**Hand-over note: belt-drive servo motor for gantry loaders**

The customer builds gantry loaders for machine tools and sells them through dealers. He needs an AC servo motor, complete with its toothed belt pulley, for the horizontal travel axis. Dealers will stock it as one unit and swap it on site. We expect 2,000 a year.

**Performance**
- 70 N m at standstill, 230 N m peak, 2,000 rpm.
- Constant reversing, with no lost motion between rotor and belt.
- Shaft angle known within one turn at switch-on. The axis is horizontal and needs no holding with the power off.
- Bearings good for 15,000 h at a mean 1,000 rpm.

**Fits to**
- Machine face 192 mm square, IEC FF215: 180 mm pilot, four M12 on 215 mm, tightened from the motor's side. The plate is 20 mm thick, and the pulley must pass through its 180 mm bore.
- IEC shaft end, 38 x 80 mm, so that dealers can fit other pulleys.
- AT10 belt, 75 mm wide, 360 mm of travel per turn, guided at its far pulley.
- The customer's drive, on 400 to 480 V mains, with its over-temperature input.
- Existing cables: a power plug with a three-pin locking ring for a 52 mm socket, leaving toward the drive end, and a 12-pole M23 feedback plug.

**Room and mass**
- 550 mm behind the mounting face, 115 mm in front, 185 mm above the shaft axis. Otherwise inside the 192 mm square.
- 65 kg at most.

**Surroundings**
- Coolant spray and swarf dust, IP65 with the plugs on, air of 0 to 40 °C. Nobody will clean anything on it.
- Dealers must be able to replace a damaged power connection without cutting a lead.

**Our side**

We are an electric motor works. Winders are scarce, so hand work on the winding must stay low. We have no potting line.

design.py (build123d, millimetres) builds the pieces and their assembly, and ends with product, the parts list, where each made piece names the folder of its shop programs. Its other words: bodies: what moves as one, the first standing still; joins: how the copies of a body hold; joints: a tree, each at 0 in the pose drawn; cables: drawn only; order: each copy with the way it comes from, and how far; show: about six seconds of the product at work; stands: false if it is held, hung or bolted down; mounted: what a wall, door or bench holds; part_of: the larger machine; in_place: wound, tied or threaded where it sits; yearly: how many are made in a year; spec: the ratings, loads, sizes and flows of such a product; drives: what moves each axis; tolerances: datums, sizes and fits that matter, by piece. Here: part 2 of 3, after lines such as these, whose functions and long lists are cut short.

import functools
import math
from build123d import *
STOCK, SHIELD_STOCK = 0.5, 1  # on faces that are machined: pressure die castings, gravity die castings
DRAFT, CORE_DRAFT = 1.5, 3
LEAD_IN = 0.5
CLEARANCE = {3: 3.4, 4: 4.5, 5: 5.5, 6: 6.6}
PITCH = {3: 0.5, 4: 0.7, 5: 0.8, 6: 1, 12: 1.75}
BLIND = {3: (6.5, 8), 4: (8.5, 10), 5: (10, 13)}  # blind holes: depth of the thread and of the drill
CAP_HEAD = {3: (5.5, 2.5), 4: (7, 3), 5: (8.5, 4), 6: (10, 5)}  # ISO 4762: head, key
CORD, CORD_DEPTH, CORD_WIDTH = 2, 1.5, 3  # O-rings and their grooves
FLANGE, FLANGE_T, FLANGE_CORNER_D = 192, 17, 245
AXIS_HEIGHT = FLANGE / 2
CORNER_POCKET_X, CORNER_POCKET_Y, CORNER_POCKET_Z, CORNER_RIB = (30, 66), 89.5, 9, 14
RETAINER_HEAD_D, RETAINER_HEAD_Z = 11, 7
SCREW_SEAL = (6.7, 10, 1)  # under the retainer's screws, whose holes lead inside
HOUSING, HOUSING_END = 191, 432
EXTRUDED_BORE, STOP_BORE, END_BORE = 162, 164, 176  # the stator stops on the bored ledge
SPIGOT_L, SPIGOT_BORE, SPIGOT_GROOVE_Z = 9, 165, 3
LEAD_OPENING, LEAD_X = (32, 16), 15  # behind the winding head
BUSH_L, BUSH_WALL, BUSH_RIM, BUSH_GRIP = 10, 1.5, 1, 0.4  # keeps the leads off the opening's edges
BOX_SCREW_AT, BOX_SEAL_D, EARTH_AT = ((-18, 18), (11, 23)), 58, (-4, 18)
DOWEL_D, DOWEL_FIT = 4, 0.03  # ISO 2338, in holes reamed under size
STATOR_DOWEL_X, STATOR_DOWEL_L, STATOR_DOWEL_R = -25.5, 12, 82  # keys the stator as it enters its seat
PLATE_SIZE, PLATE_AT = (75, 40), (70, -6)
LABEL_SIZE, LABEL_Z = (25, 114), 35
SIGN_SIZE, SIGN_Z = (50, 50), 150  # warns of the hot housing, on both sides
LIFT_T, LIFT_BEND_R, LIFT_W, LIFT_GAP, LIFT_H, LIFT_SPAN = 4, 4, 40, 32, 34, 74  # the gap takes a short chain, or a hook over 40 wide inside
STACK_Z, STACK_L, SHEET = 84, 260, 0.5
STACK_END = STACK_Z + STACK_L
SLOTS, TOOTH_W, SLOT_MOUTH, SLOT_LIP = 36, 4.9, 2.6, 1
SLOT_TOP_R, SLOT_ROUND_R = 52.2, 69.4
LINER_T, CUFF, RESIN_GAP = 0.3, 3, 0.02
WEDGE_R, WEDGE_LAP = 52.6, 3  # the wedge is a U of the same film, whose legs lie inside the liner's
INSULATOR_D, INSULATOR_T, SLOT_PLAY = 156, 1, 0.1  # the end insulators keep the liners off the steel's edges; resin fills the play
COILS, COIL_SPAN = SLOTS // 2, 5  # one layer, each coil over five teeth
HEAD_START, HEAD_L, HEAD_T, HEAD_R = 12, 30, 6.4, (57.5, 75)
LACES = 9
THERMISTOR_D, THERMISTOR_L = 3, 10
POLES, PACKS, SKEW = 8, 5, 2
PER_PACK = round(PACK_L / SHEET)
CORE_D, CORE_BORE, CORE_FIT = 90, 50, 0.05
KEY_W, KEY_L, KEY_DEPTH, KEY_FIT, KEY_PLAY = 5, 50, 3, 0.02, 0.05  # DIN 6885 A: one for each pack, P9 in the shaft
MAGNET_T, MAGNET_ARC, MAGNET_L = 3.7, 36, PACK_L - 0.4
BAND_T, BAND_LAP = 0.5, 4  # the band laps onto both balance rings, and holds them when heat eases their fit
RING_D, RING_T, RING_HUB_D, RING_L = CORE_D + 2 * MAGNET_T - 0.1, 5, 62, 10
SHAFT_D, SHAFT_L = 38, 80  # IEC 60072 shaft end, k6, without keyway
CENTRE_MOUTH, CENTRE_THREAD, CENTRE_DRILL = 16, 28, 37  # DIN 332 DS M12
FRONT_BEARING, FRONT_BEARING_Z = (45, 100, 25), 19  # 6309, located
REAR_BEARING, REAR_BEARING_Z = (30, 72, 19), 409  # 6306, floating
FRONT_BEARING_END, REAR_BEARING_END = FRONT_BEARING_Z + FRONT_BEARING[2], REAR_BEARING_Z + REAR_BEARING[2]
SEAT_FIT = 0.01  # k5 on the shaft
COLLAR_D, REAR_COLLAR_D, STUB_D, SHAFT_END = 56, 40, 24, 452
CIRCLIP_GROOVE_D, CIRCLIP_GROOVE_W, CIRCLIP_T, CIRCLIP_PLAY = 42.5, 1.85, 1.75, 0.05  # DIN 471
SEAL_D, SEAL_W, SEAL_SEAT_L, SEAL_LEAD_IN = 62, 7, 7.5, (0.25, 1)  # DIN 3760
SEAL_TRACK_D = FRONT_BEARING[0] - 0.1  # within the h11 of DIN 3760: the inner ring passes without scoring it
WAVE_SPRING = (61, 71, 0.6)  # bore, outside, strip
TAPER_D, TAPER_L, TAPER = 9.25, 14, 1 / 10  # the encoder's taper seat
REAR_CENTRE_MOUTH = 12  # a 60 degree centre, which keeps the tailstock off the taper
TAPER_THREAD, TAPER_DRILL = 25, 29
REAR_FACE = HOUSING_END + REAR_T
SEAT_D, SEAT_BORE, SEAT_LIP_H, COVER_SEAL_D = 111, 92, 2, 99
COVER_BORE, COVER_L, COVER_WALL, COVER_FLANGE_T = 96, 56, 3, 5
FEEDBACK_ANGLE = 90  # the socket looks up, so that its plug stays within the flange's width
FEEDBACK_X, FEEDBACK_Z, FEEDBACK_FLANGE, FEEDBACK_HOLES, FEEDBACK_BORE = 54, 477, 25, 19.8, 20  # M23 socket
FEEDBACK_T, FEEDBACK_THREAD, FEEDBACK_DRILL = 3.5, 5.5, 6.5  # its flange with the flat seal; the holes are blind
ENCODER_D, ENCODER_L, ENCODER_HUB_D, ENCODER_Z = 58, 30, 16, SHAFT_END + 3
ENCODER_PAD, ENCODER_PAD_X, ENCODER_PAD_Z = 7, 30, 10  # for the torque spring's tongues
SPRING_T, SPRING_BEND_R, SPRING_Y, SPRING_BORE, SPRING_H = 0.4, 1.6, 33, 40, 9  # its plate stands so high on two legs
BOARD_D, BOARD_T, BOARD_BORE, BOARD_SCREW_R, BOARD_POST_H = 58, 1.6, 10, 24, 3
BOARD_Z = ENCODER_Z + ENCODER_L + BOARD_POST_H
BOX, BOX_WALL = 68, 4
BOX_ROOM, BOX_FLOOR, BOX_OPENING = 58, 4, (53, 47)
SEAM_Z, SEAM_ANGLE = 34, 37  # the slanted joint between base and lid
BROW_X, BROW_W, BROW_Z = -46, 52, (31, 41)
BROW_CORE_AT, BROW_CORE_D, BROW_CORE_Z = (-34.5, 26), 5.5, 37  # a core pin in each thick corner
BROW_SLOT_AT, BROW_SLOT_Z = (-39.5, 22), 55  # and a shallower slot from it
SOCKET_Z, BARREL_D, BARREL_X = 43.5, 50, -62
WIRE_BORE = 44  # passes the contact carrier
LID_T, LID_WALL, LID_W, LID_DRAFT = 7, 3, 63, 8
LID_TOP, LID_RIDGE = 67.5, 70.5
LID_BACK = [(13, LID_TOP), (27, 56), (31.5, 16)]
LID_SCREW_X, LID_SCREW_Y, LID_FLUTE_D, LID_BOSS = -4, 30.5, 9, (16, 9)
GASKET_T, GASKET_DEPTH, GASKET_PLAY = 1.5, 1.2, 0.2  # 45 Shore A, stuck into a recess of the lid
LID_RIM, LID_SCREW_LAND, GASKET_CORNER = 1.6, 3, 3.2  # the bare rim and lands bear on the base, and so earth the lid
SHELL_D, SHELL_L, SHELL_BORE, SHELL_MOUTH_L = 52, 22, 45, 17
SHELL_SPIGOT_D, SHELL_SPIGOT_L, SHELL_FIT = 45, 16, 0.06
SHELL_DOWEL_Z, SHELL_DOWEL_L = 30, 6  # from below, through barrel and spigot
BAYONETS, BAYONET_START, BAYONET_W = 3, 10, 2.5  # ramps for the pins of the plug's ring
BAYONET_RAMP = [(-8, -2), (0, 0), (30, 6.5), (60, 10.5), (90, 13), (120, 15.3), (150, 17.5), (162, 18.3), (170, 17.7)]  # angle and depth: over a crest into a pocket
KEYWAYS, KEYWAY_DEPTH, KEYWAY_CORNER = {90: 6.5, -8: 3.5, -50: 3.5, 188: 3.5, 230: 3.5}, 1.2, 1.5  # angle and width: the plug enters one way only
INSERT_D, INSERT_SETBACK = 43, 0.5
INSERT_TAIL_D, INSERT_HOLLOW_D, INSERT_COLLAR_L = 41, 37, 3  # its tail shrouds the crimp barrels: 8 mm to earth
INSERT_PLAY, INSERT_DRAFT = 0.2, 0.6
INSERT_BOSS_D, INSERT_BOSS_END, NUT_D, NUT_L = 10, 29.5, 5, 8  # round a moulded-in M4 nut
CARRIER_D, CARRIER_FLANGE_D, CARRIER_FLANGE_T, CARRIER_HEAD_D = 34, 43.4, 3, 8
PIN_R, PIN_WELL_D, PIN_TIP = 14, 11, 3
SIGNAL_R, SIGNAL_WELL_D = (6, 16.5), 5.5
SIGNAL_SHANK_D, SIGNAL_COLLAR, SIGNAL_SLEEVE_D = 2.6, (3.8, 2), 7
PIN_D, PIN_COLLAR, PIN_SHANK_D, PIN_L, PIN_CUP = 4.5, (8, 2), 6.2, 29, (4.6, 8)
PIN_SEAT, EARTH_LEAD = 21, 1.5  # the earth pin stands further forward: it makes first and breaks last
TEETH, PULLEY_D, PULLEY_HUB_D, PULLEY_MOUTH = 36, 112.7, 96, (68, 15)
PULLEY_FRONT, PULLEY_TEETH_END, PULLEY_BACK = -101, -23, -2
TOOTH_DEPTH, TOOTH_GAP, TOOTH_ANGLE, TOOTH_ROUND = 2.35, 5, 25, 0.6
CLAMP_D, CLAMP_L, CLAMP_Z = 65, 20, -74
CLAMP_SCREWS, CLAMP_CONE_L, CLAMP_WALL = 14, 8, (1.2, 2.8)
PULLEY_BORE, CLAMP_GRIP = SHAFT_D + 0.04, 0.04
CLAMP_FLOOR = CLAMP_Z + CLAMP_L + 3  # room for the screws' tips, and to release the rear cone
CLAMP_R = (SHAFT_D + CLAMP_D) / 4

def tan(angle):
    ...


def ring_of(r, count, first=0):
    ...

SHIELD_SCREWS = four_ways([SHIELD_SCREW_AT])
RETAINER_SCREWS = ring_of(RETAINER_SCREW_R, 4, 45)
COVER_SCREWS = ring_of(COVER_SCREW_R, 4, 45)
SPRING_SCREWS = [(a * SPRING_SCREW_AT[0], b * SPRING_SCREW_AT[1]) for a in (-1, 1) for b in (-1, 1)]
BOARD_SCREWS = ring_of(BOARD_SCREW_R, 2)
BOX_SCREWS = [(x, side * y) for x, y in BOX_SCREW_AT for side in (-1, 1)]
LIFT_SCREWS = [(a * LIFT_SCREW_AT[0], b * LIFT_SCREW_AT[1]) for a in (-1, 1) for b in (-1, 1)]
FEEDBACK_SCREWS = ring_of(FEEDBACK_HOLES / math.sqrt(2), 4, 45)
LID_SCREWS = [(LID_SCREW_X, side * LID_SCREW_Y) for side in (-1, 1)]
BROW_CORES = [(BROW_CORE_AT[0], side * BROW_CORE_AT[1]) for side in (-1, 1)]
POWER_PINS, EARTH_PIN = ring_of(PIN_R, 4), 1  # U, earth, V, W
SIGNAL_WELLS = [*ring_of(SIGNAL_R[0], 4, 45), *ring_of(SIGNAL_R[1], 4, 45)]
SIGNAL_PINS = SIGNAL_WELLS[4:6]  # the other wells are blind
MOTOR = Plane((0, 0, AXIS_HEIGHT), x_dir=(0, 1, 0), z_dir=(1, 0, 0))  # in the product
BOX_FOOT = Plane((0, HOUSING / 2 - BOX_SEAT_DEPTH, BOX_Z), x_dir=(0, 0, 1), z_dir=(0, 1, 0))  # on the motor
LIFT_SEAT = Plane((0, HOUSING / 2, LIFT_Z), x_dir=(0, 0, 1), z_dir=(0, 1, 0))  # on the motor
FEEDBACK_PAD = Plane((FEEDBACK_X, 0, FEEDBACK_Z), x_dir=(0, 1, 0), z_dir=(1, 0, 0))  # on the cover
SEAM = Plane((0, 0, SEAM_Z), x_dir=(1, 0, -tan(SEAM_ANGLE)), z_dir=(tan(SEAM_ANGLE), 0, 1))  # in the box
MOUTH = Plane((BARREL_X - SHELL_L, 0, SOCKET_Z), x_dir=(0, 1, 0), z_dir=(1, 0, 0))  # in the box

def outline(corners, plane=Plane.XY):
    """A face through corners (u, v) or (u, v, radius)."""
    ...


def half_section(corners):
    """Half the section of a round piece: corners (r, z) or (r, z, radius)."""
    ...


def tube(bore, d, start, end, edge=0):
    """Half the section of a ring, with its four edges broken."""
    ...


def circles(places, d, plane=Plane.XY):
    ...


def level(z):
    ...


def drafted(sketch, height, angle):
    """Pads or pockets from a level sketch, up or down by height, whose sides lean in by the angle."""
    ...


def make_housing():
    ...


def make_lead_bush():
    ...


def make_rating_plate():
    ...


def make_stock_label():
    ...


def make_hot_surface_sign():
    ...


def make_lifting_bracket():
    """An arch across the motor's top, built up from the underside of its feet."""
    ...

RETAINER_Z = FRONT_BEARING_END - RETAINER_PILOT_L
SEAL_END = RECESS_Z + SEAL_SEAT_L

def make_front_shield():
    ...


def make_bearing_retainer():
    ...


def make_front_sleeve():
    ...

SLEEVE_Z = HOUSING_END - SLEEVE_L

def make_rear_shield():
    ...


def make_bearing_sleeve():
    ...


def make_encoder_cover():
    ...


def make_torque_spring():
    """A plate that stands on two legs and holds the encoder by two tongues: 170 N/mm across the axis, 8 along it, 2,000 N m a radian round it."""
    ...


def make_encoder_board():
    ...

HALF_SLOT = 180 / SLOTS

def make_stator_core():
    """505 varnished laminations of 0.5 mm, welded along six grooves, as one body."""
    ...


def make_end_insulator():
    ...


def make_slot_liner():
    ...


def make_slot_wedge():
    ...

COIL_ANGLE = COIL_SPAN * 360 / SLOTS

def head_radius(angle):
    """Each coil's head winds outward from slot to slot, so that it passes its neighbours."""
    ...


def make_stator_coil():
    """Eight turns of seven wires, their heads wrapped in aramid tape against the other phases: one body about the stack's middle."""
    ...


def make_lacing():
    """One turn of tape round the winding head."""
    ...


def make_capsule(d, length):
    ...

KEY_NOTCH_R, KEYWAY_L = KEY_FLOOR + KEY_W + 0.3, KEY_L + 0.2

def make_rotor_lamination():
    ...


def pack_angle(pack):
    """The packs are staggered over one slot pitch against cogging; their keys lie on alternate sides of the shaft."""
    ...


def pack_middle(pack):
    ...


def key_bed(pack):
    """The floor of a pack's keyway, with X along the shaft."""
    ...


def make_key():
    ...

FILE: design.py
def make_magnet():
    with BuildPart() as magnet:
        revolve(outline([(CORE_D / 2 + RESIN_GAP, 0), (CORE_D / 2 + MAGNET_T, 0), (CORE_D / 2 + MAGNET_T, MAGNET_L), (CORE_D / 2 + RESIN_GAP, MAGNET_L)],
                        Plane.XZ.rotated((0, 0, -MAGNET_ARC / 2))), Axis.Z, MAGNET_ARC)
    return magnet.part


def make_rotor_band():
    with BuildPart() as band:
        revolve(tube(CORE_D + 2 * MAGNET_T, CORE_D + 2 * (MAGNET_T + BAND_T), -BAND_LAP, STACK_L + BAND_LAP), Axis.Z)
    return band.part


def balance_ring_corners():
    bore, hub, rim, e = CORE_BORE / 2, RING_HUB_D / 2, RING_D / 2, LEAD_IN
    return [(bore + e, 0), (rim - e, 0), (rim, e), (rim, RING_T - e), (rim - e, RING_T), (hub, RING_T), (hub, RING_L - e),
            (hub - e, RING_L), (bore + e, RING_L), (bore, RING_L - e), (bore, e)]


def make_balance_ring():
    with BuildPart() as ring:
        revolve(half_section(balance_ring_corners()), Axis.Z)
    return ring.part


COLLAR_END, CORE_SEAT_END = STACK_Z - RING_L, STACK_END + RING_L + 2
DRIVE_END_D = SHAFT_D + SEAT_FIT
FRONT_SEAT_D, CORE_SEAT_D, REAR_SEAT_D = FRONT_BEARING[0] + SEAT_FIT, CORE_BORE + CORE_FIT, REAR_BEARING[0] + SEAT_FIT
REAR_SEAT_END = REAR_BEARING_END + 1
CIRCLIP_Z = FRONT_BEARING_Z - CIRCLIP_T - CIRCLIP_PLAY
TAPER_Z = SHAFT_END - (REAR_CENTRE_MOUTH - TAPER_D) / 2 / tan(30)  # the taper's gauge plane
TAPER_MIDDLE = (TAPER_Z + SHAFT_END - TAPER_L) / 2


def taper_radius(z):
    return (TAPER_D - TAPER * (TAPER_Z - z)) / 2


def shaft_front(grind=0):
    """From the drive end to the collar: corners (r, z)."""
    end, track, seat, collar = DRIVE_END_D / 2 + grind, SEAL_TRACK_D / 2 + grind, FRONT_SEAT_D / 2 + grind, COLLAR_D / 2
    return [(end - 1, -SHAFT_L), (end, 1 - SHAFT_L), (end, 0, 0.8), (track - 0.7, 0), (track, 2),
            (track, CIRCLIP_Z), (seat, CIRCLIP_Z + CIRCLIP_GROOVE_W), (seat, FRONT_BEARING_END, 0.8),
            (collar - LEAD_IN, FRONT_BEARING_END), (collar, FRONT_BEARING_END + LEAD_IN)]


def shaft_rear(grind=0):
    """From the encoder's end to the collar: corners (r, z)."""
    stub, seat, step, core, e = STUB_D / 2, REAR_SEAT_D / 2 + grind, REAR_COLLAR_D / 2, CORE_SEAT_D / 2 + grind, LEAD_IN
    return [(stub - e, SHAFT_END), (stub, SHAFT_END - e), (stub, REAR_SEAT_END, 0.8), (seat - e, REAR_SEAT_END), (seat, REAR_SEAT_END - 1),
            (seat, REAR_BEARING_Z, 0.8), (step - e, REAR_BEARING_Z), (step, REAR_BEARING_Z - e), (step, CORE_SEAT_END, 2),
            (core - e, CORE_SEAT_END), (core, CORE_SEAT_END - 2), (core, COLLAR_END, 0.6), (COLLAR_D / 2, COLLAR_END)]


def make_shaft():
    depth = (CENTRE_MOUTH - 12) / 2 / tan(30)
    with BuildPart() as shaft:
        revolve(half_section([(0, -SHAFT_L), *shaft_front(), *reversed(shaft_rear()), (0, SHAFT_END)]), Axis.Z)
        revolve(tube(CIRCLIP_GROOVE_D, COLLAR_D, CIRCLIP_Z, CIRCLIP_Z + CIRCLIP_GROOVE_W), Axis.Z, mode=Mode.SUBTRACT)
        revolve(half_section([(r, z - SHAFT_L) for r, z in [(0, 0), (CENTRE_MOUTH / 2, 0), (6, depth), (6, CENTRE_THREAD),
                                                     (5.1, CENTRE_THREAD), (5.1, CENTRE_DRILL), (0, CENTRE_DRILL)]]), Axis.Z, mode=Mode.SUBTRACT)
        revolve(half_section([(r, SHAFT_END - z) for r, z in [(0, 0), (REAR_CENTRE_MOUTH / 2, 0), (TAPER_D / 2, SHAFT_END - TAPER_Z), (taper_radius(SHAFT_END - TAPER_L), TAPER_L),
                                                       (2.5, TAPER_L), (2.5, TAPER_THREAD), (2.1, TAPER_THREAD), (2.1, TAPER_DRILL), (0, TAPER_DRILL)]]), Axis.Z, mode=Mode.SUBTRACT)
        for pack in range(PACKS):
            with BuildSketch(key_bed(pack)):
                SlotOverall(KEYWAY_L, KEY_W - KEY_FIT)
            extrude(amount=KEY_W, mode=Mode.SUBTRACT)
    return shaft.part


# ================================================================ pulley
def pulley_corners():
    """What the lathe leaves of the toothed bar: corners (r, z)."""
    rim, hub, bore, clamp, e = PULLEY_D / 2, PULLEY_HUB_D / 2, PULLEY_BORE / 2, CLAMP_D / 2, LEAD_IN
    mouth, step = PULLEY_MOUTH[0] / 2, PULLEY_FRONT + PULLEY_MOUTH[1]
    return [(mouth + e, PULLEY_FRONT), (rim - e, PULLEY_FRONT), (rim + e, PULLEY_FRONT + 2 * e), (rim + e, PULLEY_TEETH_END - 2 * e), (rim - e, PULLEY_TEETH_END),
            (hub, PULLEY_TEETH_END), (hub, PULLEY_BACK - e), (hub - e, PULLEY_BACK), (bore + 1, PULLEY_BACK), (bore, PULLEY_BACK - 1),
            (bore, CLAMP_FLOOR), (clamp, CLAMP_FLOOR), (clamp, step + 3), (mouth, step), (mouth, PULLEY_FRONT + e)]


def tooth_gap():
    """The AT10 groove, on the X axis."""
    root, top = PULLEY_D / 2 - TOOTH_DEPTH, PULLEY_D / 2 + 0.5
    wide = TOOTH_GAP / 2 + (top - root) * tan(TOOTH_ANGLE)
    return [(top, wide), (root, TOOTH_GAP / 2), (root, -TOOTH_GAP / 2), (top, -wide)]


def toothed_bar():
    gap = outline(tooth_gap())
    with BuildSketch(level(PULLEY_FRONT)) as sketch:
        Circle(PULLEY_D / 2)
        with PolarLocations(0, TEETH):
            add(gap, mode=Mode.SUBTRACT)
        fillet(sketch.vertices(), TOOTH_ROUND)
    return sketch.sketch


def make_pulley():
    with BuildPart() as pulley:
        extrude(toothed_bar(), PULLEY_BACK - PULLEY_FRONT, dir=(0, 0, 1))
        revolve(half_section(pulley_corners()), Axis.Z, mode=Mode.INTERSECT)
    return pulley.part


def make_clamp_ring(seat, way):
    """A slit ring of the clamp set, with a double cone: way 1 lies on the shaft, -1 in the pulley."""
    face, thin, thick = (seat / 2 + way * wall for wall in (-CLAMP_GRIP / 2, *CLAMP_WALL))
    with BuildPart() as ring:
        revolve(half_section([(face, 0), (thin, 0), (thick, CLAMP_CONE_L + 1), (thick, CLAMP_L - CLAMP_CONE_L - 1), (thin, CLAMP_L), (face, CLAMP_L)]), Axis.Z)
        Box(CLAMP_D, 1.5, CLAMP_L, align=(Align.MIN, Align.CENTER, Align.MIN), mode=Mode.SUBTRACT)
    return ring.part


def make_clamp_cone(hole):
    thin, thick = CLAMP_WALL
    rise = thin + (thick - thin) * CLAMP_CONE_L / (CLAMP_CONE_L + 1)
    with BuildPart() as cone:
        revolve(half_section([(DRIVE_END_D / 2 + thin, 0), (CLAMP_D / 2 - thin, 0), (CLAMP_D / 2 - rise, CLAMP_CONE_L), (DRIVE_END_D / 2 + rise, CLAMP_CONE_L)]), Axis.Z)
        extrude(circles(ring_of(CLAMP_R, CLAMP_SCREWS), hole), CLAMP_CONE_L, mode=Mode.SUBTRACT)
    return cone.part


# ================================================================ connector box
BOX_LEAN = 1  # twice the draft of the base's outer walls
SHELL_END, WIRE_BORE_END = SHELL_L + SHELL_SPIGOT_L, 58  # from the socket's mouth
SOCKET_SECTION, SOCKET_AXIS = Plane(MOUTH.origin, x_dir=(0, 1, 0), z_dir=(0, 0, -1)), Axis(MOUTH.origin, MOUTH.z_dir)
SHELL_DOWEL_PLANE = Plane((0, -INSERT_TAIL_D / 2, SHELL_DOWEL_Z), z_dir=(0, -1, 0))  # in the socket


def box_room():
    """The room inside the base, with a boss for a lid screw on each side."""
    with BuildSketch() as sketch:
        Rectangle(BOX_ROOM, BOX_ROOM)
        with Locations(*[(LID_SCREW_X - 1, side * BOX / 2) for side in (-1, 1)]):
            Rectangle(LID_BOSS[0], 2 * LID_BOSS[1], mode=Mode.SUBTRACT)
        fillet(sketch.vertices(), 1.3)
    return sketch.sketch


def brow_slots(width):
    with BuildSketch() as sketch:
        SlotCenterPoint((Vector(BROW_CORE_AT) + Vector(BROW_SLOT_AT)) / 2, BROW_CORE_AT, width)
        mirror(about=Plane.XZ)
    return sketch.sketch


@functools.cache
def cast_connector_base():
    half, top = BOX / 2, SOCKET_Z + BARREL_D / 2 + 2
    with BuildPart() as base:
        with BuildSketch(level(-STOCK)):
            RectangleRounded(BOX + 1, BOX + 1, 1)
        extrude(amount=top, taper=BOX_LEAN / 2)
        # The brow and the barrel of the socket
        low, high = BROW_Z
        loft([outline([(-half, low), (half, low), (half, top), (-half, top)], Plane.YZ.offset(-half + 0.2)),
              outline([(-BROW_W / 2, high), (BROW_W / 2, high), (BROW_W / 2, top - 0.3), (-BROW_W / 2, top - 0.3)], Plane.YZ.offset(BROW_X))], ruled=True)
        extrude(circles([(0, SOCKET_Z)], BARREL_D + 0.6, Plane.YZ.offset(-half + 1)), BARREL_X - STOCK + half - 1, taper=0.7)
        split(bisect_by=SEAM.offset(STOCK), keep=Keep.BOTTOM)
        extrude(Pos(0, 0, BOX_FLOOR) * box_room(), top, taper=-1, mode=Mode.SUBTRACT)
        extrude(circles(BROW_CORES, BROW_CORE_D, level(top)), BROW_CORE_Z - top, taper=DRAFT, mode=Mode.SUBTRACT)
        add(drafted(Pos(0, 0, top) * brow_slots(BROW_CORE_D - 0.5), BROW_SLOT_Z - top, DRAFT), mode=Mode.SUBTRACT)
        with BuildSketch(level(-STOCK)):
            Circle(BOX_OPENING[0] / 2)
            with Locations((1.5, 0)):  # the floor's front edge keeps the stator's dowel in
                Rectangle(*BOX_OPENING, mode=Mode.INTERSECT)
            with Locations(*BOX_SCREWS):
                Circle(5.5, mode=Mode.SUBTRACT)
        extrude(amount=BOX_FLOOR + STOCK, taper=-CORE_DRAFT, mode=Mode.SUBTRACT)
        revolve(outline([(0, SHELL_L - STOCK), (SHELL_SPIGOT_D / 2 - STOCK, SHELL_L - STOCK), (WIRE_BORE / 2 - 0.8, WIRE_BORE_END), (0, WIRE_BORE_END)],
                        SOCKET_SECTION), SOCKET_AXIS, mode=Mode.SUBTRACT)
    return base.part


def make_connector_base():
    seat = SHELL_SPIGOT_D / 2
    with BuildPart() as base:
        add(cast_connector_base())
        split(bisect_by=SEAM, keep=Keep.BOTTOM)
        split(bisect_by=Plane.XY, keep=Keep.TOP)
        split(bisect_by=Plane.YZ.offset(BARREL_X), keep=Keep.TOP)
        revolve(outline([(0, SHELL_L), (seat + LEAD_IN, SHELL_L), (seat, SHELL_L + LEAD_IN), (seat, SHELL_END + STOCK), (WIRE_BORE / 2, SHELL_END + STOCK),
                         (WIRE_BORE / 2, WIRE_BORE_END), (0, WIRE_BORE_END)], SOCKET_SECTION), SOCKET_AXIS, mode=Mode.SUBTRACT)
        extrude(circles([(MOUTH.origin.X + SHELL_DOWEL_Z, 0)], DOWEL_D - DOWEL_FIT), SOCKET_Z, mode=Mode.SUBTRACT)
        extrude(circles(BOX_SCREWS, CLEARANCE[4]), BOX_FLOOR, mode=Mode.SUBTRACT)
        extrude(circles(LID_SCREWS, 4, SEAM), -BLIND[4][0], mode=Mode.SUBTRACT)
        extrude(circles(LID_SCREWS, 4 - PITCH[4], SEAM), -BLIND[4][1], mode=Mode.SUBTRACT)
    return base.part


def on_seam(x):
    """A place along the box, measured along the slanted joint."""
    return x / math.cos(math.radians(SEAM_ANGLE))


def in_lid(x, z):
    """A corner of the box's side view in the lid's own axes."""
    p = SEAM.to_local_coords(Vector(x, 0, z))
    return p.X, p.Z


def lid_corners():
    half, brow = BOX / 2, BROW_W / 2
    side = [(on_seam(BROW_X), brow, 1), (on_seam(-half), half, 1), (on_seam(half), half, 1.5)]
    return [*[(x, -y, r) for x, y, r in side], *reversed(side)]


def lid_room_corners():
    """The opening in lid and gasket, round the bosses of the two screws."""
    y, waist, front, back = BOX / 2 - BOX_WALL - 1, LID_SCREW_Y - 6.5, on_seam(-BOX / 2 + 1), on_seam(BOX / 2 - 7)
    side = [(on_seam(BROW_X + 4), BROW_W / 2 - 3, 3), (front, y, 3), *[(LID_SCREW_X + x, w, 2) for x, w in ((-9, y), (-5, waist), (5, waist), (9, y))], (back, y, 3)]
    return [*[(x, -y, r) for x, y, r in side], *reversed(side)]


def lid_side(inset):
    """The hump of the lid from the side, in its own axes."""
    with BuildSketch(Plane.XZ) as sketch:
        Polygon(*[in_lid(*c) for c in [(BROW_X - 20, LID_TOP), (BROW_X - 20, -20), (LID_BACK[-1][0] + 4, -20), *reversed(LID_BACK)]], align=None)
        if inset:
            offset(amount=-inset, kind=Kind.INTERSECTION)
    return sketch.sketch


@functools.cache
def cast_connector_lid():
    with BuildPart() as room:
        extrude(outline(lid_room_corners(), level(-STOCK)), 40, dir=(0, 0, 1), taper=LID_DRAFT - 2)
        extrude(lid_side(LID_WALL), BOX, both=True, mode=Mode.INTERSECT)
    with BuildPart() as hump:
        with BuildSketch(level(LID_T - 1)):
            Rectangle(2 * BOX, LID_W)
        extrude(amount=40, taper=LID_DRAFT)
        extrude(lid_side(0), BOX, both=True, mode=Mode.INTERSECT)
        extrude(circles(LID_SCREWS, LID_FLUTE_D, level(LID_T - 1)), 40, taper=-1, mode=Mode.SUBTRACT)
    with BuildPart() as lid:
        extrude(outline(lid_corners(), level(-STOCK)), LID_T + STOCK, dir=(0, 0, 1), taper=DRAFT)
        x, z = in_lid(0, LID_RIDGE)
        split(bisect_by=Plane((x, 0, z), z_dir=(-tan(SEAM_ANGLE), 0, 1)), keep=Keep.BOTTOM)
        add(hump.part)
        add(room.part, mode=Mode.SUBTRACT)
    return lid.part


def gasket_corners(play=0):
    """The lid's recess, or with play the gasket in it. It passes inside the two screws, so that they lie outside the seal."""
    rim, r, land = LID_RIM + play, GASKET_CORNER - play, LID_SCREW_LAND + play
    (front, brow, _), (shoulder, half, _), (back, _, _) = lid_corners()[:2:-1]
    slant = tan(math.degrees(math.atan2(half - brow, shoulder - front)) / 2)
    notch = [(-land - 4, half - rim, r), (-land, LID_SCREW_Y - land, 2 + play), (land, LID_SCREW_Y - land, 2 + play), (land + 4, half - rim, r)]
    side = [(front + rim, brow - rim * (1 - slant) / (1 + slant), r), (shoulder + rim * slant, half - rim, r),
            *[(LID_SCREW_X + x, y, radius) for x, y, radius in notch], (back - rim, half - rim, r)]
    return [*[(x, -y, radius) for x, y, radius in side], *reversed(side)]


def make_connector_lid():
    with BuildPart() as lid:
        add(cast_connector_lid())
        split(bisect_by=Plane.XY, keep=Keep.TOP)
        extrude(outline(gasket_corners()), GASKET_DEPTH, dir=(0, 0, 1), mode=Mode.SUBTRACT)
        extrude(circles(LID_SCREWS, CLEARANCE[4]), LID_T, mode=Mode.SUBTRACT)
    return lid.part


def make_lid_gasket():
    with BuildPart() as gasket:
        extrude(outline(gasket_corners(GASKET_PLAY)), GASKET_T, dir=(0, 0, 1))
        extrude(outline(lid_room_corners()), GASKET_T, dir=(0, 0, 1), mode=Mode.SUBTRACT)
    return gasket.part


# ================================================================ power socket, built from its mouth inward
def shell_corners():
    rim, neck, mouth, seat, e = SHELL_D / 2, (SHELL_SPIGOT_D + SHELL_FIT) / 2, SHELL_BORE / 2, INSERT_TAIL_D / 2, LEAD_IN
    return [(mouth + e, 0), (rim - e, 0), (rim, e), (rim, SHELL_L), (neck, SHELL_L), (neck, SHELL_END - 1), (neck - e, SHELL_END),
            (seat, SHELL_END), (seat, SHELL_MOUTH_L + 0.3), (seat + 0.3, SHELL_MOUTH_L), (mouth, SHELL_MOUTH_L), (mouth, e)]


def bayonet_path():
    """The middle of the first ramp, on the shell's skin."""
    stations = Spline([(math.radians(angle) * SHELL_D / 2, depth) for angle, depth in BAYONET_RAMP]).positions([k / 60 for k in range(61)])
    return Spline([(*polar(SHELL_D / 2, BAYONET_START + math.degrees(p.X / SHELL_D * 2)), p.Y) for p in stations])


def keyways(angles, play=0):
    with BuildSketch() as sketch:
        for angle in angles:
            with PolarLocations(SHELL_BORE / 2 + KEYWAY_DEPTH - 3, 1, angle):
                RectangleRounded(6 - play, KEYWAYS[angle] - play, KEYWAY_CORNER)
    return sketch.sketch


def make_socket_shell():
    path = bayonet_path()
    stations = [Plane(path @ (k / 40), x_dir=(path % (k / 40)).cross(Vector(0, 0, 1)), z_dir=path % (k / 40)) for k in range(41)]
    with BuildPart() as ramp:
        loft([circles([(0, 0)], BAYONET_W, station) for station in stations])
        with Locations(stations[-1]):
            Sphere(BAYONET_W / 2, arc_size1=0, align=(Align.CENTER, Align.CENTER, Align.MIN))
    with BuildPart() as shell:
        revolve(half_section(shell_corners()), Axis.Z)
        with PolarLocations(0, BAYONETS):
            add(ramp.part, mode=Mode.SUBTRACT)
        extrude(keyways(KEYWAYS), SHELL_MOUTH_L, mode=Mode.SUBTRACT)
        extrude(circles([(0, 0)], DOWEL_D - DOWEL_FIT, SHELL_DOWEL_PLANE), SHELL_DOWEL_L, both=True, mode=Mode.SUBTRACT)
    return shell.part


INSERT_END, EARTH_SEAT = SHELL_END - 0.3, PIN_SEAT - EARTH_LEAD
KEY_WELL, MASTER_KEYWAY = 6, 90  # the well that is an oblong coding key; the keyway that takes the insert's lug


def make_contact_insert():
    """Its collar bears on the shell's shoulder, and the pins' collars on its back."""
    shoulder, (collar, collar_l) = SHELL_MOUTH_L, SIGNAL_COLLAR
    with BuildPart() as insert:
        extrude(circles([(0, 0)], INSERT_D, level(shoulder)), INSERT_SETBACK - shoulder, taper=INSERT_DRAFT)
        with BuildSketch(level(shoulder)):
            Circle((SHELL_BORE - INSERT_PLAY) / 2)
            add(keyways([MASTER_KEYWAY], INSERT_PLAY))
        extrude(amount=-INSERT_COLLAR_L, taper=INSERT_DRAFT)
        extrude(circles([(0, 0)], INSERT_TAIL_D - INSERT_PLAY, level(shoulder)), INSERT_END - shoulder, taper=INSERT_DRAFT)
        with BuildSketch(level(INSERT_SETBACK)):
            with Locations(*POWER_PINS):
                Circle(PIN_WELL_D / 2)
            with Locations(*[at for k, at in enumerate(SIGNAL_WELLS) if k != KEY_WELL]):
                Circle(SIGNAL_WELL_D / 2)
            with Locations(SIGNAL_WELLS[KEY_WELL]):
                RectangleRounded(3.5, SIGNAL_WELL_D, 1)
        extrude(amount=shoulder - INSERT_SETBACK, taper=INSERT_DRAFT, mode=Mode.SUBTRACT)
        # Behind the floor: the hollow for the carrier, a sleeve for each signal pin, and the nut's boss
        with BuildSketch(level(INSERT_END), mode=Mode.PRIVATE) as hollow:
            Circle(INSERT_HOLLOW_D / 2)
            with Locations(*SIGNAL_PINS):
                Circle(SIGNAL_SLEEVE_D / 2, mode=Mode.SUBTRACT)
            fillet([v for v in hollow.vertices() if abs(Vector(v).length - INSERT_HOLLOW_D / 2) < 0.01 and v.Y > 1], 0.5)
        add(drafted(hollow.sketch, EARTH_SEAT - INSERT_END, INSERT_DRAFT), mode=Mode.SUBTRACT)
        with BuildSketch(level(EARTH_SEAT)):
            Circle(INSERT_HOLLOW_D / 2)
            with Locations((0, PIN_R + 5)):
                SlotCenterToCenter(10, PIN_WELL_D - 1, rotation=90, mode=Mode.SUBTRACT)
        extrude(amount=EARTH_LEAD)
        extrude(circles([(0, 0)], INSERT_BOSS_D, level(PIN_SEAT)), INSERT_BOSS_END - PIN_SEAT, taper=INSERT_DRAFT)
        extrude(circles([(0, 0)], NUT_D, level(INSERT_BOSS_END)), -NUT_L, mode=Mode.SUBTRACT)
        for places, d in ((POWER_PINS, PIN_D), (SIGNAL_PINS, SIGNAL_SHANK_D)):
            extrude(circles(places, d + INSERT_PLAY, level(shoulder)), INSERT_END - shoulder, taper=-INSERT_DRAFT, mode=Mode.SUBTRACT)
        extrude(circles(SIGNAL_PINS, collar + 2 * INSERT_PLAY, level(INSERT_END)), -collar_l, mode=Mode.SUBTRACT)
    return insert.part


def side_slots(places, width):
    """Slots from the places outward, through which crimped pins are laid in."""
    with BuildSketch() as sketch:
        for x, y in places:
            SlotCenterPoint((1.5 * x, 1.5 * y), (x, y), width)
    return sketch.sketch


def make_contact_carrier():
    """Carries the crimped pins into the insert from behind. Its flange bears on the shell's end, and its face behind the pins' collars."""
    face, slot = PIN_SEAT + PIN_COLLAR[1] + INSERT_PLAY, PIN_SHANK_D + 0.1
    reach = SHELL_END - face + EARTH_LEAD
    with BuildPart() as carrier:
        extrude(circles([(0, 0)], CARRIER_D, level(SHELL_END)), -reach, taper=INSERT_DRAFT)
        for places, width in ((POWER_PINS, slot), (SIGNAL_WELLS[4:], SIGNAL_SLEEVE_D + 0.8)):
            add(drafted(Pos(0, 0, SHELL_END) * side_slots(places, width), -reach, -INSERT_DRAFT), mode=Mode.SUBTRACT)
        with BuildSketch(level(face)):  # all is cut back but the earth pin's pad
            Circle(CARRIER_D / 2)
            with Locations((0, PIN_R + 5)):
                SlotCenterToCenter(10, PIN_WELL_D - 1.4, rotation=90, mode=Mode.SUBTRACT)
        extrude(amount=-EARTH_LEAD, mode=Mode.SUBTRACT)
        with BuildSketch(level(SHELL_END)):
            Circle(CARRIER_FLANGE_D / 2)
            add(side_slots(POWER_PINS, slot), mode=Mode.SUBTRACT)
            add(side_slots(SIGNAL_PINS, SIGNAL_SHANK_D + INSERT_PLAY), mode=Mode.SUBTRACT)
            Circle(CARRIER_HEAD_D / 2, mode=Mode.SUBTRACT)
        extrude(amount=CARRIER_FLANGE_T)
        extrude(circles([(0, 0)], INSERT_BOSS_D + 3 * INSERT_PLAY, level(face)), INSERT_BOSS_END + 0.3 - face, taper=INSERT_DRAFT, mode=Mode.SUBTRACT)
        extrude(circles([(0, 0)], CLEARANCE[4], level(SHELL_END)), face - SHELL_END, taper=-INSERT_DRAFT, mode=Mode.SUBTRACT)
    return carrier.part


PIN_END = PIN_TIP + PIN_L


def pin_corners():
    """From the tip to the crimp barrel's end: corners (r, z)."""
    pin, collar, shank, back = PIN_D / 2, PIN_COLLAR[0] / 2, PIN_SHANK_D / 2, PIN_SEAT + PIN_COLLAR[1]
    return [(0, PIN_TIP), (pin, PIN_TIP, 2), (pin, PIN_SEAT), (collar, PIN_SEAT), (collar, back), (shank, back),
            (shank, PIN_END - 0.3), (shank - 0.3, PIN_END)]


def make_power_pin():
    with BuildPart() as pin:
        revolve(half_section([*pin_corners(), (0, PIN_END)]), Axis.Z)
        extrude(circles([(0, 0)], PIN_CUP[0], level(PIN_END)), -PIN_CUP[1], mode=Mode.SUBTRACT)
    return pin.part


# ================================================================ bought parts
SIGNAL_END = SHELL_END + CARRIER_FLANGE_T + 2


def make_signal_pin():
    shank, collar, seat = SIGNAL_SHANK_D / 2, SIGNAL_COLLAR[0] / 2, INSERT_END - SIGNAL_COLLAR[1]
    with BuildPart() as pin:
        revolve(half_section([(0, 8), (0.75, 8, 0.6), (0.75, SHELL_MOUTH_L), (shank, SHELL_MOUTH_L), (shank, seat), (collar, seat), (collar, INSERT_END),
                              (shank, INSERT_END), (shank, SIGNAL_END), (0, SIGNAL_END)]), Axis.Z)
    return pin.part


def make_dowel(length):
    with BuildPart() as dowel:
        Cylinder(DOWEL_D / 2, length, align=(Align.CENTER, Align.CENTER, Align.MIN))
        chamfer(dowel.edges().filter_by(GeomType.CIRCLE), 0.4)
    return dowel.part


def make_cap_screw(d, length):
    head, key = CAP_HEAD[d]
    with BuildPart() as screw:
        revolve(half_section([(0, -length), (0.4 * d, -length), (d / 2, 0.1 * d - length), (d / 2, 0), (head / 2, 0), (head / 2, 0.9 * d), (0.45 * head, d), (0, d)]), Axis.Z)
        with BuildSketch(level(d)):
            RegularPolygon(key / 2, 6, major_radius=False)
        extrude(amount=-0.55 * d, mode=Mode.SUBTRACT)
    return screw.part


def make_washer(bore, d, thick):
    with BuildPart() as washer:
        revolve(tube(bore, d, 0, thick), Axis.Z)
    return washer.part


def make_moulded_in_nut():
    with BuildPart() as nut:
        revolve(tube(4, NUT_D, -NUT_L, 0), Axis.Z)
    return nut.part


def make_o_ring(bore):
    with BuildPart() as ring:
        Torus((bore + CORD) / 2, CORD / 2)
    return ring.part


def make_inner_ring(bore, d, width):
    with BuildPart() as ring:
        revolve(tube(bore, bore + 0.32 * (d - bore), 0, width, 1), Axis.Z)
        with Locations((0, 0, width / 2)):
            Torus((bore + d) / 4, 0.15 * (d - bore) + 0.03, mode=Mode.SUBTRACT)
    return ring.part


def make_outer_ring(bore, d, width):
    """With both shields, and the row of balls as one ring."""
    inner, land, r = (bore + 0.32 * (d - bore)) / 2 + 0.03, (d - 0.26 * (d - bore)) / 2, d / 2
    with BuildPart() as ring:
        revolve(half_section([(inner, 1), (land, 1), (land, 0), (r, 0, 1), (r, width, 1), (land, width), (land, width - 1), (inner, width - 1)]), Axis.Z)
        with Locations((0, 0, width / 2)):
            Torus((bore + d) / 4, 0.15 * (d - bore))
    return ring.part


def make_circlip():
    with BuildPart() as clip:
        with BuildSketch():
            with Locations((0, -0.9)):
                Circle(CIRCLIP_GROOVE_D / 2 + 3.8)
            with Locations((0, CIRCLIP_GROOVE_D / 2 + 2.7)):
                RectangleRounded(16, 8, 2)
            Circle(CIRCLIP_GROOVE_D / 2, mode=Mode.SUBTRACT)
            Rectangle(4, CIRCLIP_GROOVE_D, align=(Align.CENTER, Align.MIN), mode=Mode.SUBTRACT)
            with Locations(*[(side * 5, CIRCLIP_GROOVE_D / 2 + 3.2) for side in (-1, 1)]):
                Circle(1.25, mode=Mode.SUBTRACT)
        extrude(amount=CIRCLIP_T)
    return clip.part

def make_shaft_seal():
    """Its back goes in first, so that lip and spring face the liquid outside."""
    lip, rim = FRONT_BEARING[0] / 2 - 0.3, SEAL_D / 2 + 0.1
    with BuildPart() as seal:
        revolve(half_section([(lip + 0.8, 0), (rim - LEAD_IN, 0), (rim, LEAD_IN), (rim, SEAL_W), (rim - 2, SEAL_W), (rim - 2, 2), (lip + 2.5, 2),
                         (lip + 2.5, SEAL_W - 0.8), (lip + 1, SEAL_W - 0.8), (lip, SEAL_W - 2), (lip + 0.8, 2.5)]), Axis.Z)
    return seal.part


def make_wave_spring():
    """Four waves, 6 high when free and 4 as fitted; it stands 0.2 into the bearing and the shield that it presses apart."""
    (bore, d, thick), height = WAVE_SPRING, HOUSING_END - REAR_BEARING_END + 0.4
    rims = [Edge.make_spline([(*polar(r, a), (height - thick) * (1 + math.cos(math.radians(4 * a))) / 2 - 0.2) for a in range(0, 360, 15)], periodic=True)
            for r in (bore / 2, d / 2)]
    with BuildPart() as spring:
        extrude(Face.make_surface_from_curves(*rims), thick, dir=(0, 0, 1))
    return spring.part


def encoder_pad(side):
    return Plane((side * ENCODER_PAD_X, 0, ENCODER_PAD_Z), x_dir=(0, 0, 1), z_dir=(side, 0, 0))


def make_encoder_body():
    with BuildPart() as body:
        revolve(tube(ENCODER_HUB_D + 0.1, ENCODER_D, 0, ENCODER_L, 0.5), Axis.Z)
        extrude(circles(BOARD_SCREWS, 6, level(ENCODER_L)), BOARD_POST_H)
        extrude(circles(BOARD_SCREWS, 3, level(ENCODER_L + BOARD_POST_H)), -7, mode=Mode.SUBTRACT)
        for side in (1, -1):
            with BuildSketch(encoder_pad(side)):
                Rectangle(ENCODER_PAD, ENCODER_PAD)
            extrude(amount=-2)
            extrude(circles([(0, 0)], 3, encoder_pad(side)), -7, mode=Mode.SUBTRACT)
    return body.part


ENCODER_SCREW_Z = SHAFT_END + 27


def make_encoder_shaft():
    """With a 1:10 taper; the thread for the jack screw that pulls it off is left out."""
    tip = TAPER_Z - 10
    with BuildPart() as shaft:
        revolve(half_section([(2.65, tip), (taper_radius(tip), tip), (TAPER_D / 2, TAPER_Z), (TAPER_D / 2, SHAFT_END + 1.5),
                         (ENCODER_HUB_D / 2, SHAFT_END + 1.5), (ENCODER_HUB_D / 2, ENCODER_Z + ENCODER_L), (5, ENCODER_Z + ENCODER_L), (5, ENCODER_SCREW_Z), (2.65, ENCODER_SCREW_Z)]), Axis.Z)
    return shaft.part


def make_feedback_socket():
    with BuildPart() as socket:
        with BuildSketch():
            RectangleRounded(FEEDBACK_FLANGE, FEEDBACK_FLANGE, 2.5)
            with Locations(*FEEDBACK_SCREWS):
                Circle(1.6, mode=Mode.SUBTRACT)
        extrude(amount=FEEDBACK_T)
        revolve(half_section([(0, -8), (FEEDBACK_BORE / 2 - 0.2, -8), (FEEDBACK_BORE / 2 - 0.2, FEEDBACK_T), (10.5, FEEDBACK_T), (10.5, 8), (11, 8), (11, 20), (9.5, 20), (9.5, 10), (0, 10)]), Axis.Z)
        extrude(circles([*ring_of(6.5, 9), *ring_of(2.5, 3)], 1, level(10)), 7)
    return socket.part


LUG_AT, LUG_T = (-2, -10), 1  # the earth lug's barrel, from its eye
EARTH_WASHER = (5.3, 10, 0.5)  # DIN 137, pressed flat


def make_earth_lug():
    with BuildPart() as lug:
        with BuildSketch():
            Circle(5)
            SlotCenterPoint((LUG_AT[0] / 2, LUG_AT[1] / 2), LUG_AT, 7)
            Circle(2.65, mode=Mode.SUBTRACT)
        extrude(amount=LUG_T)
        extrude(circles([LUG_AT], 7, level(LUG_T)), 10)
        extrude(circles([LUG_AT], 4.6, level(LUG_T + 10)), -8, mode=Mode.SUBTRACT)
    return lug.part


# ================================================================ places in the product
ON_AXIS = MOTOR.location
IN_BOX = ON_AXIS * BOX_FOOT.location
ON_TOP = ON_AXIS * LIFT_SEAT.location
IN_SOCKET = IN_BOX * MOUTH.location
ON_PAD = ON_AXIS * Rot(0, 0, FEEDBACK_ANGLE) * FEEDBACK_PAD.location
FLIP = Rot(180, 0, 0)
FIRST_COIL = 10
SPLICE_ANGLE, SPLICE_D, SPLICE_L = 40, 8, 20
SPLICE_R = head_radius(SPLICE_ANGLE - FIRST_COIL)
SENSED_COILS = (1, 2, 3)  # one of each phase
THERMISTOR_R, THERMISTOR_ANGLES = head_radius(COIL_ANGLE / 2), [FIRST_COIL + 360 / COILS * k + COIL_ANGLE / 2 for k in SENSED_COILS]
HEAD_END = STACK_END + HEAD_L


def at(z, angle=0):
    return ON_AXIS * Pos(0, 0, z) * Rot(0, 0, angle)


def magnet_angle(pack, pole):
    return pack_angle(pack) + 360 / POLES * (pole + 0.5)


def pin_place(pin):
    return IN_SOCKET * Pos(*POWER_PINS[pin], -EARTH_LEAD * (pin == EARTH_PIN))


if __name__ == "__main__":
    insulator, rotor_lamination = make_end_insulator(), make_rotor_lamination()
    liner, wedge, coil, lacing, magnet, ring = make_slot_liner(), make_slot_wedge(), make_stator_coil(), make_lacing(), make_magnet(), make_balance_ring()
    shield_seal, power_pin, signal_pin = make_o_ring(END_BORE - 2 * CORD_DEPTH), make_power_pin(), make_signal_pin()
    key, thermistor = make_key(), make_capsule(THERMISTOR_D, THERMISTOR_L)
    m3x6, m4x12, m6x20, m6x25, m6x45 = (make_cap_screw(*size) for size in ((3, 6), (4, 12), (6, 20), (6, 25), (6, 45)))
    assembly = Compound(children=[
        at(0) * make_housing(),  # Housing-1
        at(0) * make_front_shield(),  # Front shield-1
        at(0) * make_rear_shield(),  # Rear shield-1
        at(0, FEEDBACK_ANGLE) * make_encoder_cover(),  # Encoder cover-1
        Pos(PLATE_AT[0], -HOUSING / 2, AXIS_HEIGHT + PLATE_AT[1]) * Rot(90, 0, 0) * make_rating_plate(),  # Rating plate-1
        Pos(LABEL_Z, 0, AXIS_HEIGHT + HOUSING / 2) * make_stock_label(),  # Stock label-1
        *[Pos(SIGN_Z, side * HOUSING / 2, AXIS_HEIGHT) * Rot(0, 0, 90 + 90 * side) * Rot(90, 0, 0) * make_hot_surface_sign() for side in (-1, 1)],  # Hot surface sign
        ON_TOP * make_lifting_bracket(),  # Lifting bracket-1
        *[ON_TOP * Pos(*p, LIFT_T) * make_cap_screw(5, 12) for p in LIFT_SCREWS],  # Bracket screw
        at(0) * make_stator_core(),  # Stator core-1
        IN_BOX * Pos(STATOR_DOWEL_X, 0, STATOR_DOWEL_R - BOX_FOOT.origin.Y) * make_dowel(STATOR_DOWEL_L),  # Stator dowel-1
        IN_BOX * Pos(LEAD_X, 0, 0) * make_lead_bush(),  # Lead bush-1
        *[at(z) * insulator for z in (STACK_Z - INSULATOR_T, STACK_END)],  # End insulator
        *[at(STACK_Z - CUFF, 2 * HALF_SLOT * k) * Pos(SLOT_ROUND_R, 0, 0) * liner for k in range(SLOTS)],  # Slot liner
        *[at(STACK_Z - CUFF, 2 * HALF_SLOT * k) * Pos(WEDGE_R, 0, 0) * wedge for k in range(SLOTS)],  # Slot wedge
        *[at(STACK_Z + STACK_L / 2, FIRST_COIL + 360 / COILS * k) * coil for k in range(COILS)],  # Stator coil
        *[at(z, HALF_SLOT + 360 / LACES * k + 20) * side * lacing for z, side in ((STACK_Z, FLIP), (STACK_END, Pos())) for k in range(LACES)],  # Lacing tape
        *[at(HEAD_END - THERMISTOR_L / 2, angle) * Pos(THERMISTOR_R, 0, 0) * Rot(90, 0, 0) * thermistor for angle in THERMISTOR_ANGLES],  # Thermistor
        at(HEAD_END + SPLICE_D / 2, SPLICE_ANGLE) * Pos(SPLICE_R, 0, 0) * make_capsule(SPLICE_D, SPLICE_L),  # Star point splice-1
        at(0) * make_shaft(),  # Shaft-1
        *[ON_AXIS * key_bed(p).location * key for p in range(PACKS)],  # Rotor key
        *[at(STACK_Z + k * SHEET, pack_angle(k // PER_PACK)) * rotor_lamination for k in range(PACKS * PER_PACK)],  # Rotor lamination
        *[at(pack_middle(p) - MAGNET_L / 2, magnet_angle(p, k)) * magnet for p in range(PACKS) for k in range(POLES)],  # Rotor magnet
        at(STACK_Z) * make_rotor_band(),  # Rotor band-1
        at(STACK_Z) * FLIP * ring,  # Balance ring-1
        at(STACK_END) * ring,  # Balance ring-2
        at(FRONT_BEARING_Z) * make_inner_ring(*FRONT_BEARING),  # Front bearing inner ring-1
        at(FRONT_BEARING_Z) * make_outer_ring(*FRONT_BEARING),  # Front bearing outer ring-1
        at(REAR_BEARING_Z) * make_inner_ring(*REAR_BEARING),  # Rear bearing inner ring-1
        at(REAR_BEARING_Z) * make_outer_ring(*REAR_BEARING),  # Rear bearing outer ring-1
        at(FRONT_BEARING_Z - CIRCLIP_T) * make_circlip(),  # Circlip-1
        at(RETAINER_Z) * make_bearing_retainer(),  # Bearing retainer-1
        at(FRONT_BEARING_Z) * make_front_sleeve(),  # Front sleeve-1
        at(SLEEVE_Z) * make_bearing_sleeve(),  # Bearing sleeve-1
        at(REAR_BEARING_END) * make_wave_spring(),  # Wave spring-1
        at(SEAL_END) * FLIP * make_shaft_seal(),  # Shaft seal-1
        at(FLANGE_T + SPIGOT_GROOVE_Z + CORD_WIDTH / 2) * shield_seal,  # Shield O-ring-1
        at(HOUSING_END - SPIGOT_GROOVE_Z - CORD_WIDTH / 2) * shield_seal,  # Shield O-ring-2
        at(REAR_FACE - CORD_DEPTH / 2) * make_o_ring(COVER_SEAL_D + 1),  # Cover O-ring-1
        *[at(RETAINER_HEAD_Z) * Pos(*p) * FLIP * make_washer(*SCREW_SEAL) for p in RETAINER_SCREWS],  # Screw seal
        *[at(RETAINER_HEAD_Z - SCREW_SEAL[2]) * Pos(*p) * FLIP * m6x45 for p in RETAINER_SCREWS],  # Retainer screw
        *[at(CORNER_POCKET_Z) * Pos(*p) * FLIP * m6x20 for p in SHIELD_SCREWS],  # Front shield screw, thread lock
        *[at(REAR_FACE) * Pos(*p) * m6x25 for p in SHIELD_SCREWS],  # Rear shield screw, thread lock
        *[at(REAR_FACE + COVER_FLANGE_T) * Pos(*p) * m4x12 for p in COVER_SCREWS],  # Cover screw, thread lock
        at(REAR_FACE) * make_torque_spring(),  # Torque spring-1
        at(ENCODER_Z) * make_encoder_body(),  # Encoder body-1
        at(0) * make_encoder_shaft(),  # Encoder shaft-1
        at(ENCODER_SCREW_Z) * make_cap_screw(5, 50),  # Encoder centre screw, thread lock-1
        at(BOARD_Z) * make_encoder_board(),  # Encoder board-1
        *[at(ENCODER_Z) * encoder_pad(side).location * Pos(0, 0, SPRING_T) * m3x6 for side in (1, -1)],  # Encoder screw, thread lock
        *[at(REAR_FACE + SPRING_T) * Pos(*p) * m3x6 for p in SPRING_SCREWS],  # Spring screw, thread lock
        *[at(BOARD_Z + BOARD_T) * Pos(*p) * m3x6 for p in BOARD_SCREWS],  # Board screw, thread lock
        ON_PAD * make_feedback_socket(),  # Feedback socket-1
        *[ON_PAD * Pos(*p, FEEDBACK_T) * make_cap_screw(3, 8) for p in FEEDBACK_SCREWS],  # Socket screw, thread lock
        IN_BOX * make_connector_base(),  # Connector base-1
        IN_BOX * SEAM.location * make_connector_lid(),  # Connector lid-1
        IN_BOX * SEAM.offset(GASKET_DEPTH - GASKET_T).location * make_lid_gasket(),  # Lid gasket-1
        IN_BOX * Pos(0, 0, -CORD_DEPTH / 2) * make_o_ring(BOX_SEAL_D + 1),  # Box O-ring-1
        *[IN_BOX * Pos(*p, BOX_FLOOR) * m4x12 for p in BOX_SCREWS],  # Box screw, thread lock
        *[IN_BOX * SEAM.location * Pos(*p, LID_T) * make_cap_screw(4, 14) for p in LID_SCREWS],  # Lid screw, thread lock
        IN_BOX * Pos(*EARTH_AT, 0) * make_earth_lug(),  # Earth lug-1
        IN_BOX * Pos(*EARTH_AT, LUG_T) * make_washer(*EARTH_WASHER),  # Earth washer-1
        IN_BOX * Pos(*EARTH_AT, LUG_T + EARTH_WASHER[2]) * make_cap_screw(5, 10),  # Earth screw-1
        IN_SOCKET * make_socket_shell(),  # Socket shell-1
        IN_SOCKET * SHELL_DOWEL_PLANE.location * make_dowel(SHELL_DOWEL_L),  # Shell dowel-1
        IN_SOCKET * make_contact_insert(),  # Contact insert-1
        IN_SOCKET * Pos(0, 0, INSERT_BOSS_END) * make_moulded_in_nut(),  # Insert nut-1
        IN_SOCKET * make_contact_carrier(),  # Contact carrier-1
        IN_SOCKET * Pos(0, 0, SHELL_END) * make_cap_screw(4, 16),  # Carrier screw, thread lock-1
        *[pin_place(k) * power_pin for k in range(len(POWER_PINS))],  # Power pin
        *[IN_SOCKET * Pos(*p) * signal_pin for p in SIGNAL_PINS],  # Signal pin
        at(0) * make_pulley(),  # Pulley-1
        at(CLAMP_Z) * make_clamp_ring(DRIVE_END_D, 1),  # Clamp inner ring-1
        at(CLAMP_Z) * make_clamp_ring(CLAMP_D, -1),  # Clamp outer ring-1
        at(CLAMP_Z) * make_clamp_cone(6.3),  # Clamp front cone-1
        at(CLAMP_Z + CLAMP_L) * FLIP * make_clamp_cone(6),  # Clamp rear cone-1
        *[at(CLAMP_Z) * Pos(*p) * FLIP * m6x20 for p in ring_of(CLAMP_R, CLAMP_SCREWS)],  # Clamp screw
    ])


def copies(name, count):
    return [f"{name}-{k + 1}" for k in range(count)]


def made(folder, material, finish, **more):
    return {"folder": folder, "material": material, "finish": finish, **more}


def bought(name, material, finish, **more):
    return {"bought": name, "material": material, "finish": finish, **more}


def cap_screw(d, length, finish="blackened steel"):
    return {"bought": f"ISO4762 M{d}x{length}", "finish": finish}


def tapped(places, d, start, end):
    return [{"male": False, "d": d, "pitch": PITCH[d], "from": [x, y, start], "to": [x, y, end]} for x, y in places]


def tapped_in(face, d, depth):
    return {"male": False, "d": d, "pitch": PITCH[d], "from": list(face.origin), "to": list(face.offset(-depth).origin)}


def fit(d, z, band):
    """A round face on the motor's axis, with its band about the size as drawn."""
    return {"at": [d / 2, 0, z], "size": band, "position": 0.05}


def plane(r, z, band):
    """A face square to the motor's axis, with the band of its place."""
    return {"at": [r, 0, z], "place": band}


def put(names, way=None, travel=40):
    names = [names] if isinstance(names, str) else names
    return {"put": names, "from": list(way), "travel": travel} if way else {"put": names}


def outward(angle):
    """The way from the motor's axis at that angle, in the product."""
    return (0, *polar(1, angle))


def lead(d, colour, *way):
    """A lead through points (place, point, direction), each in its place's own axes."""
    through = []
    for place, point, heading in way:
        here, ahead = (place * Pos(*point)).position, (place * Pos(*point) * Pos(*heading)).position
        through.append(["frame", list(here), list((ahead - here).normalized())])
    return {"d": d, "finish": f"{colour} plastic", "through": through}


def phase_lead(colour, coil, along, across, pin):
    """From the back of a coil's head round toward the top, up through the housing and forward into its pin."""
    angle, (x, y) = FIRST_COIL + 360 / COILS * coil + along, POWER_PINS[pin]
    return lead(LEAD_D, colour, (at(HEAD_END, angle), (head_radius(along), 0, 0), (0, 1 if angle < 90 else -1, 0.7)),
                (IN_BOX, (LEAD_X, across, -BUSH_L), UP), (IN_BOX, (LEAD_X, across, BOX_FLOOR), UP),
                (IN_SOCKET, (x, y, LEAD_STRAIGHT), DOWN), (IN_SOCKET, (x, y, PIN_END - 1), DOWN))


def sensor_lead(side, angle, pin):
    """From an end of the thermistors' chain, between the phase leads to its signal pin."""
    x, y = LEAD_X - 4.5, side * 4.5
    return lead(1.2, "red", (at(HEAD_END, angle), (THERMISTOR_R, 0, 0), (1, 0, 0.3)), (IN_BOX, (x, y, -BUSH_L), UP), (IN_BOX, (x, y, BOX_FLOOR), UP),
                (IN_SOCKET, (*pin, LEAD_STRAIGHT), DOWN), (IN_SOCKET, (*pin, SIGNAL_END), DOWN))


def sensor_link(start, end):
    return lead(1.2, "red", *[(at(HEAD_END + rise, angle), (THERMISTOR_R, 0, 0), (0, 1, slope))
                              for angle, rise, slope in ((start, 0, 0.2), ((start + end) / 2, 0.8, 0), (end, 0, -0.2))])


def over_head(along, start, end):
    """Points of a sleeved link that rises from the winding head at one angle and runs round it to another."""
    span, r = (end - start) % 360, head_radius(along)
    steps = max(round(span / 20), 1)
    return [(at(HEAD_END, start), (r, 0, 0), (0, 1, 0.5)), *[(at(HEAD_END + LINK_D / 2 + 1, start + span * k / steps), (r, 0, 0), (0, 1, 0)) for k in range(1, steps)]]


def phase_links(along, coils):
    """From coil to coil of one phase, and from its last coil to the star point."""
    angles = [FIRST_COIL + 360 / COILS * k + along for k in coils]
    links = [lead(LINK_D, "white", *over_head(along, a, b), (at(HEAD_END, b), (head_radius(along), 0, 0), (0, 1, -0.5))) for a, b in zip(angles, angles[1:])]
    splice = (at(HEAD_END + SPLICE_D / 2, SPLICE_ANGLE), (SPLICE_R, -SPLICE_L / 2, 0), (0, 1, 0))
    return [*links, lead(LINK_D, "white", over_head(along, angles[-1], SPLICE_ANGLE)[0], splice)]


LEAD_D, LINK_D, LEAD_STRAIGHT, PLUG_Z = 5.5, 4.5, WIRE_BORE_END + 8, BOARD_T + 2
LOOM_R, LOOM = 39, [(483, 10, -0.3), (471, -45, -0.2), (468, -95, 0), (468, -140, 0), (470, -185, 0.1), (474, -230, 0.2)]  # place, angle and rise
PHASES = {10: (1, 6, 8, 10, 15, 17), 40: (3, 5, 7, 12, 14, 16), 22: (2, 4, 9, 11, 13, 0)}  # U, V, W: where its links lie on a head, and its coils in turn
FRONT, REAR, UP, DOWN, FAR, NEAR = (-1, 0, 0), (1, 0, 0), (0, 0, 1), (0, 0, -1), (0, 1, 0), (0, -1, 0)
LID_UP = tuple(SEAM.z_dir)
INSULATORS, ROTOR_SHEETS = copies("End insulator", 2), copies("Rotor lamination", PACKS * PER_PACK)
LINERS, WEDGES, WINDING = copies("Slot liner", SLOTS), copies("Slot wedge", SLOTS), copies("Stator coil", COILS)
KEYS, THERMISTORS = copies("Rotor key", PACKS), copies("Thermistor", len(SENSED_COILS))
ROTOR_PACKS = [ROTOR_SHEETS[p * PER_PACK:(p + 1) * PER_PACK] for p in range(PACKS)]
MAGNETS, TAPES = copies("Rotor magnet", PACKS * POLES), copies("Lacing tape", 2 * LACES)
CLAMP_SET = ["Clamp inner ring-1", "Clamp outer ring-1", "Clamp front cone-1", "Clamp rear cone-1"]
CLAMP_NAME = "locking assembly 38 x 65 x 20, 14 x M6, 770 N m"
SLOT_FILM = "PET laminated with aramid, class F"  # good for 155 C, above the thermistors' trip
ENCODER_NAME = "optical single-turn absolute encoder 58 mm, 512 sine periods, 5 V, taper shaft 1:10 with jack thread"
FRONT_BEARING_NAME = "deep groove ball bearing 6309-2Z/C3, 45 x 100 x 25, polyurea motor grease for 160 C"
REAR_BEARING_NAME = "deep groove ball bearing 6306-2Z/C3, 30 x 72 x 19, polyurea motor grease for 160 C"
PULLEY_GRAMS = 2200  # with its clamp set
TORQUE, PEAK_TORQUE, RPM = 70, 230, 2000
BELT_PULL = 4100  # the pretension that keeps the slack side taut at the peak torque

product = {
    "name": "AC servo motor, 192 mm flange, with belt pulley",
    "yearly": 2000,
    "pieces": {
        "Housing": made("housing", "aluminium 6063-T6", "#26242a paint"),
        "Front shield": made("front_shield", "aluminium A356", "#26242a paint", inside="aluminium"),
        "Rear shield": made("rear_shield", "aluminium A356", "#26242a paint"),
        "Encoder cover": made("encoder_cover", "aluminium A380", "#26242a paint"),
        "Connector base": made("connector_base", "aluminium A380", "#26242a paint"),
        "Connector lid": made("connector_lid", "aluminium A380", "#26242a paint"),
        "Lid gasket": made("lid_gasket", "rubber NBR", "black rubber"),
        "Lead bush": made("lead_bush", "silicone", "grey rubber"),
        "Socket shell": made("socket_shell", "aluminium 6061-T6", "nickel"),
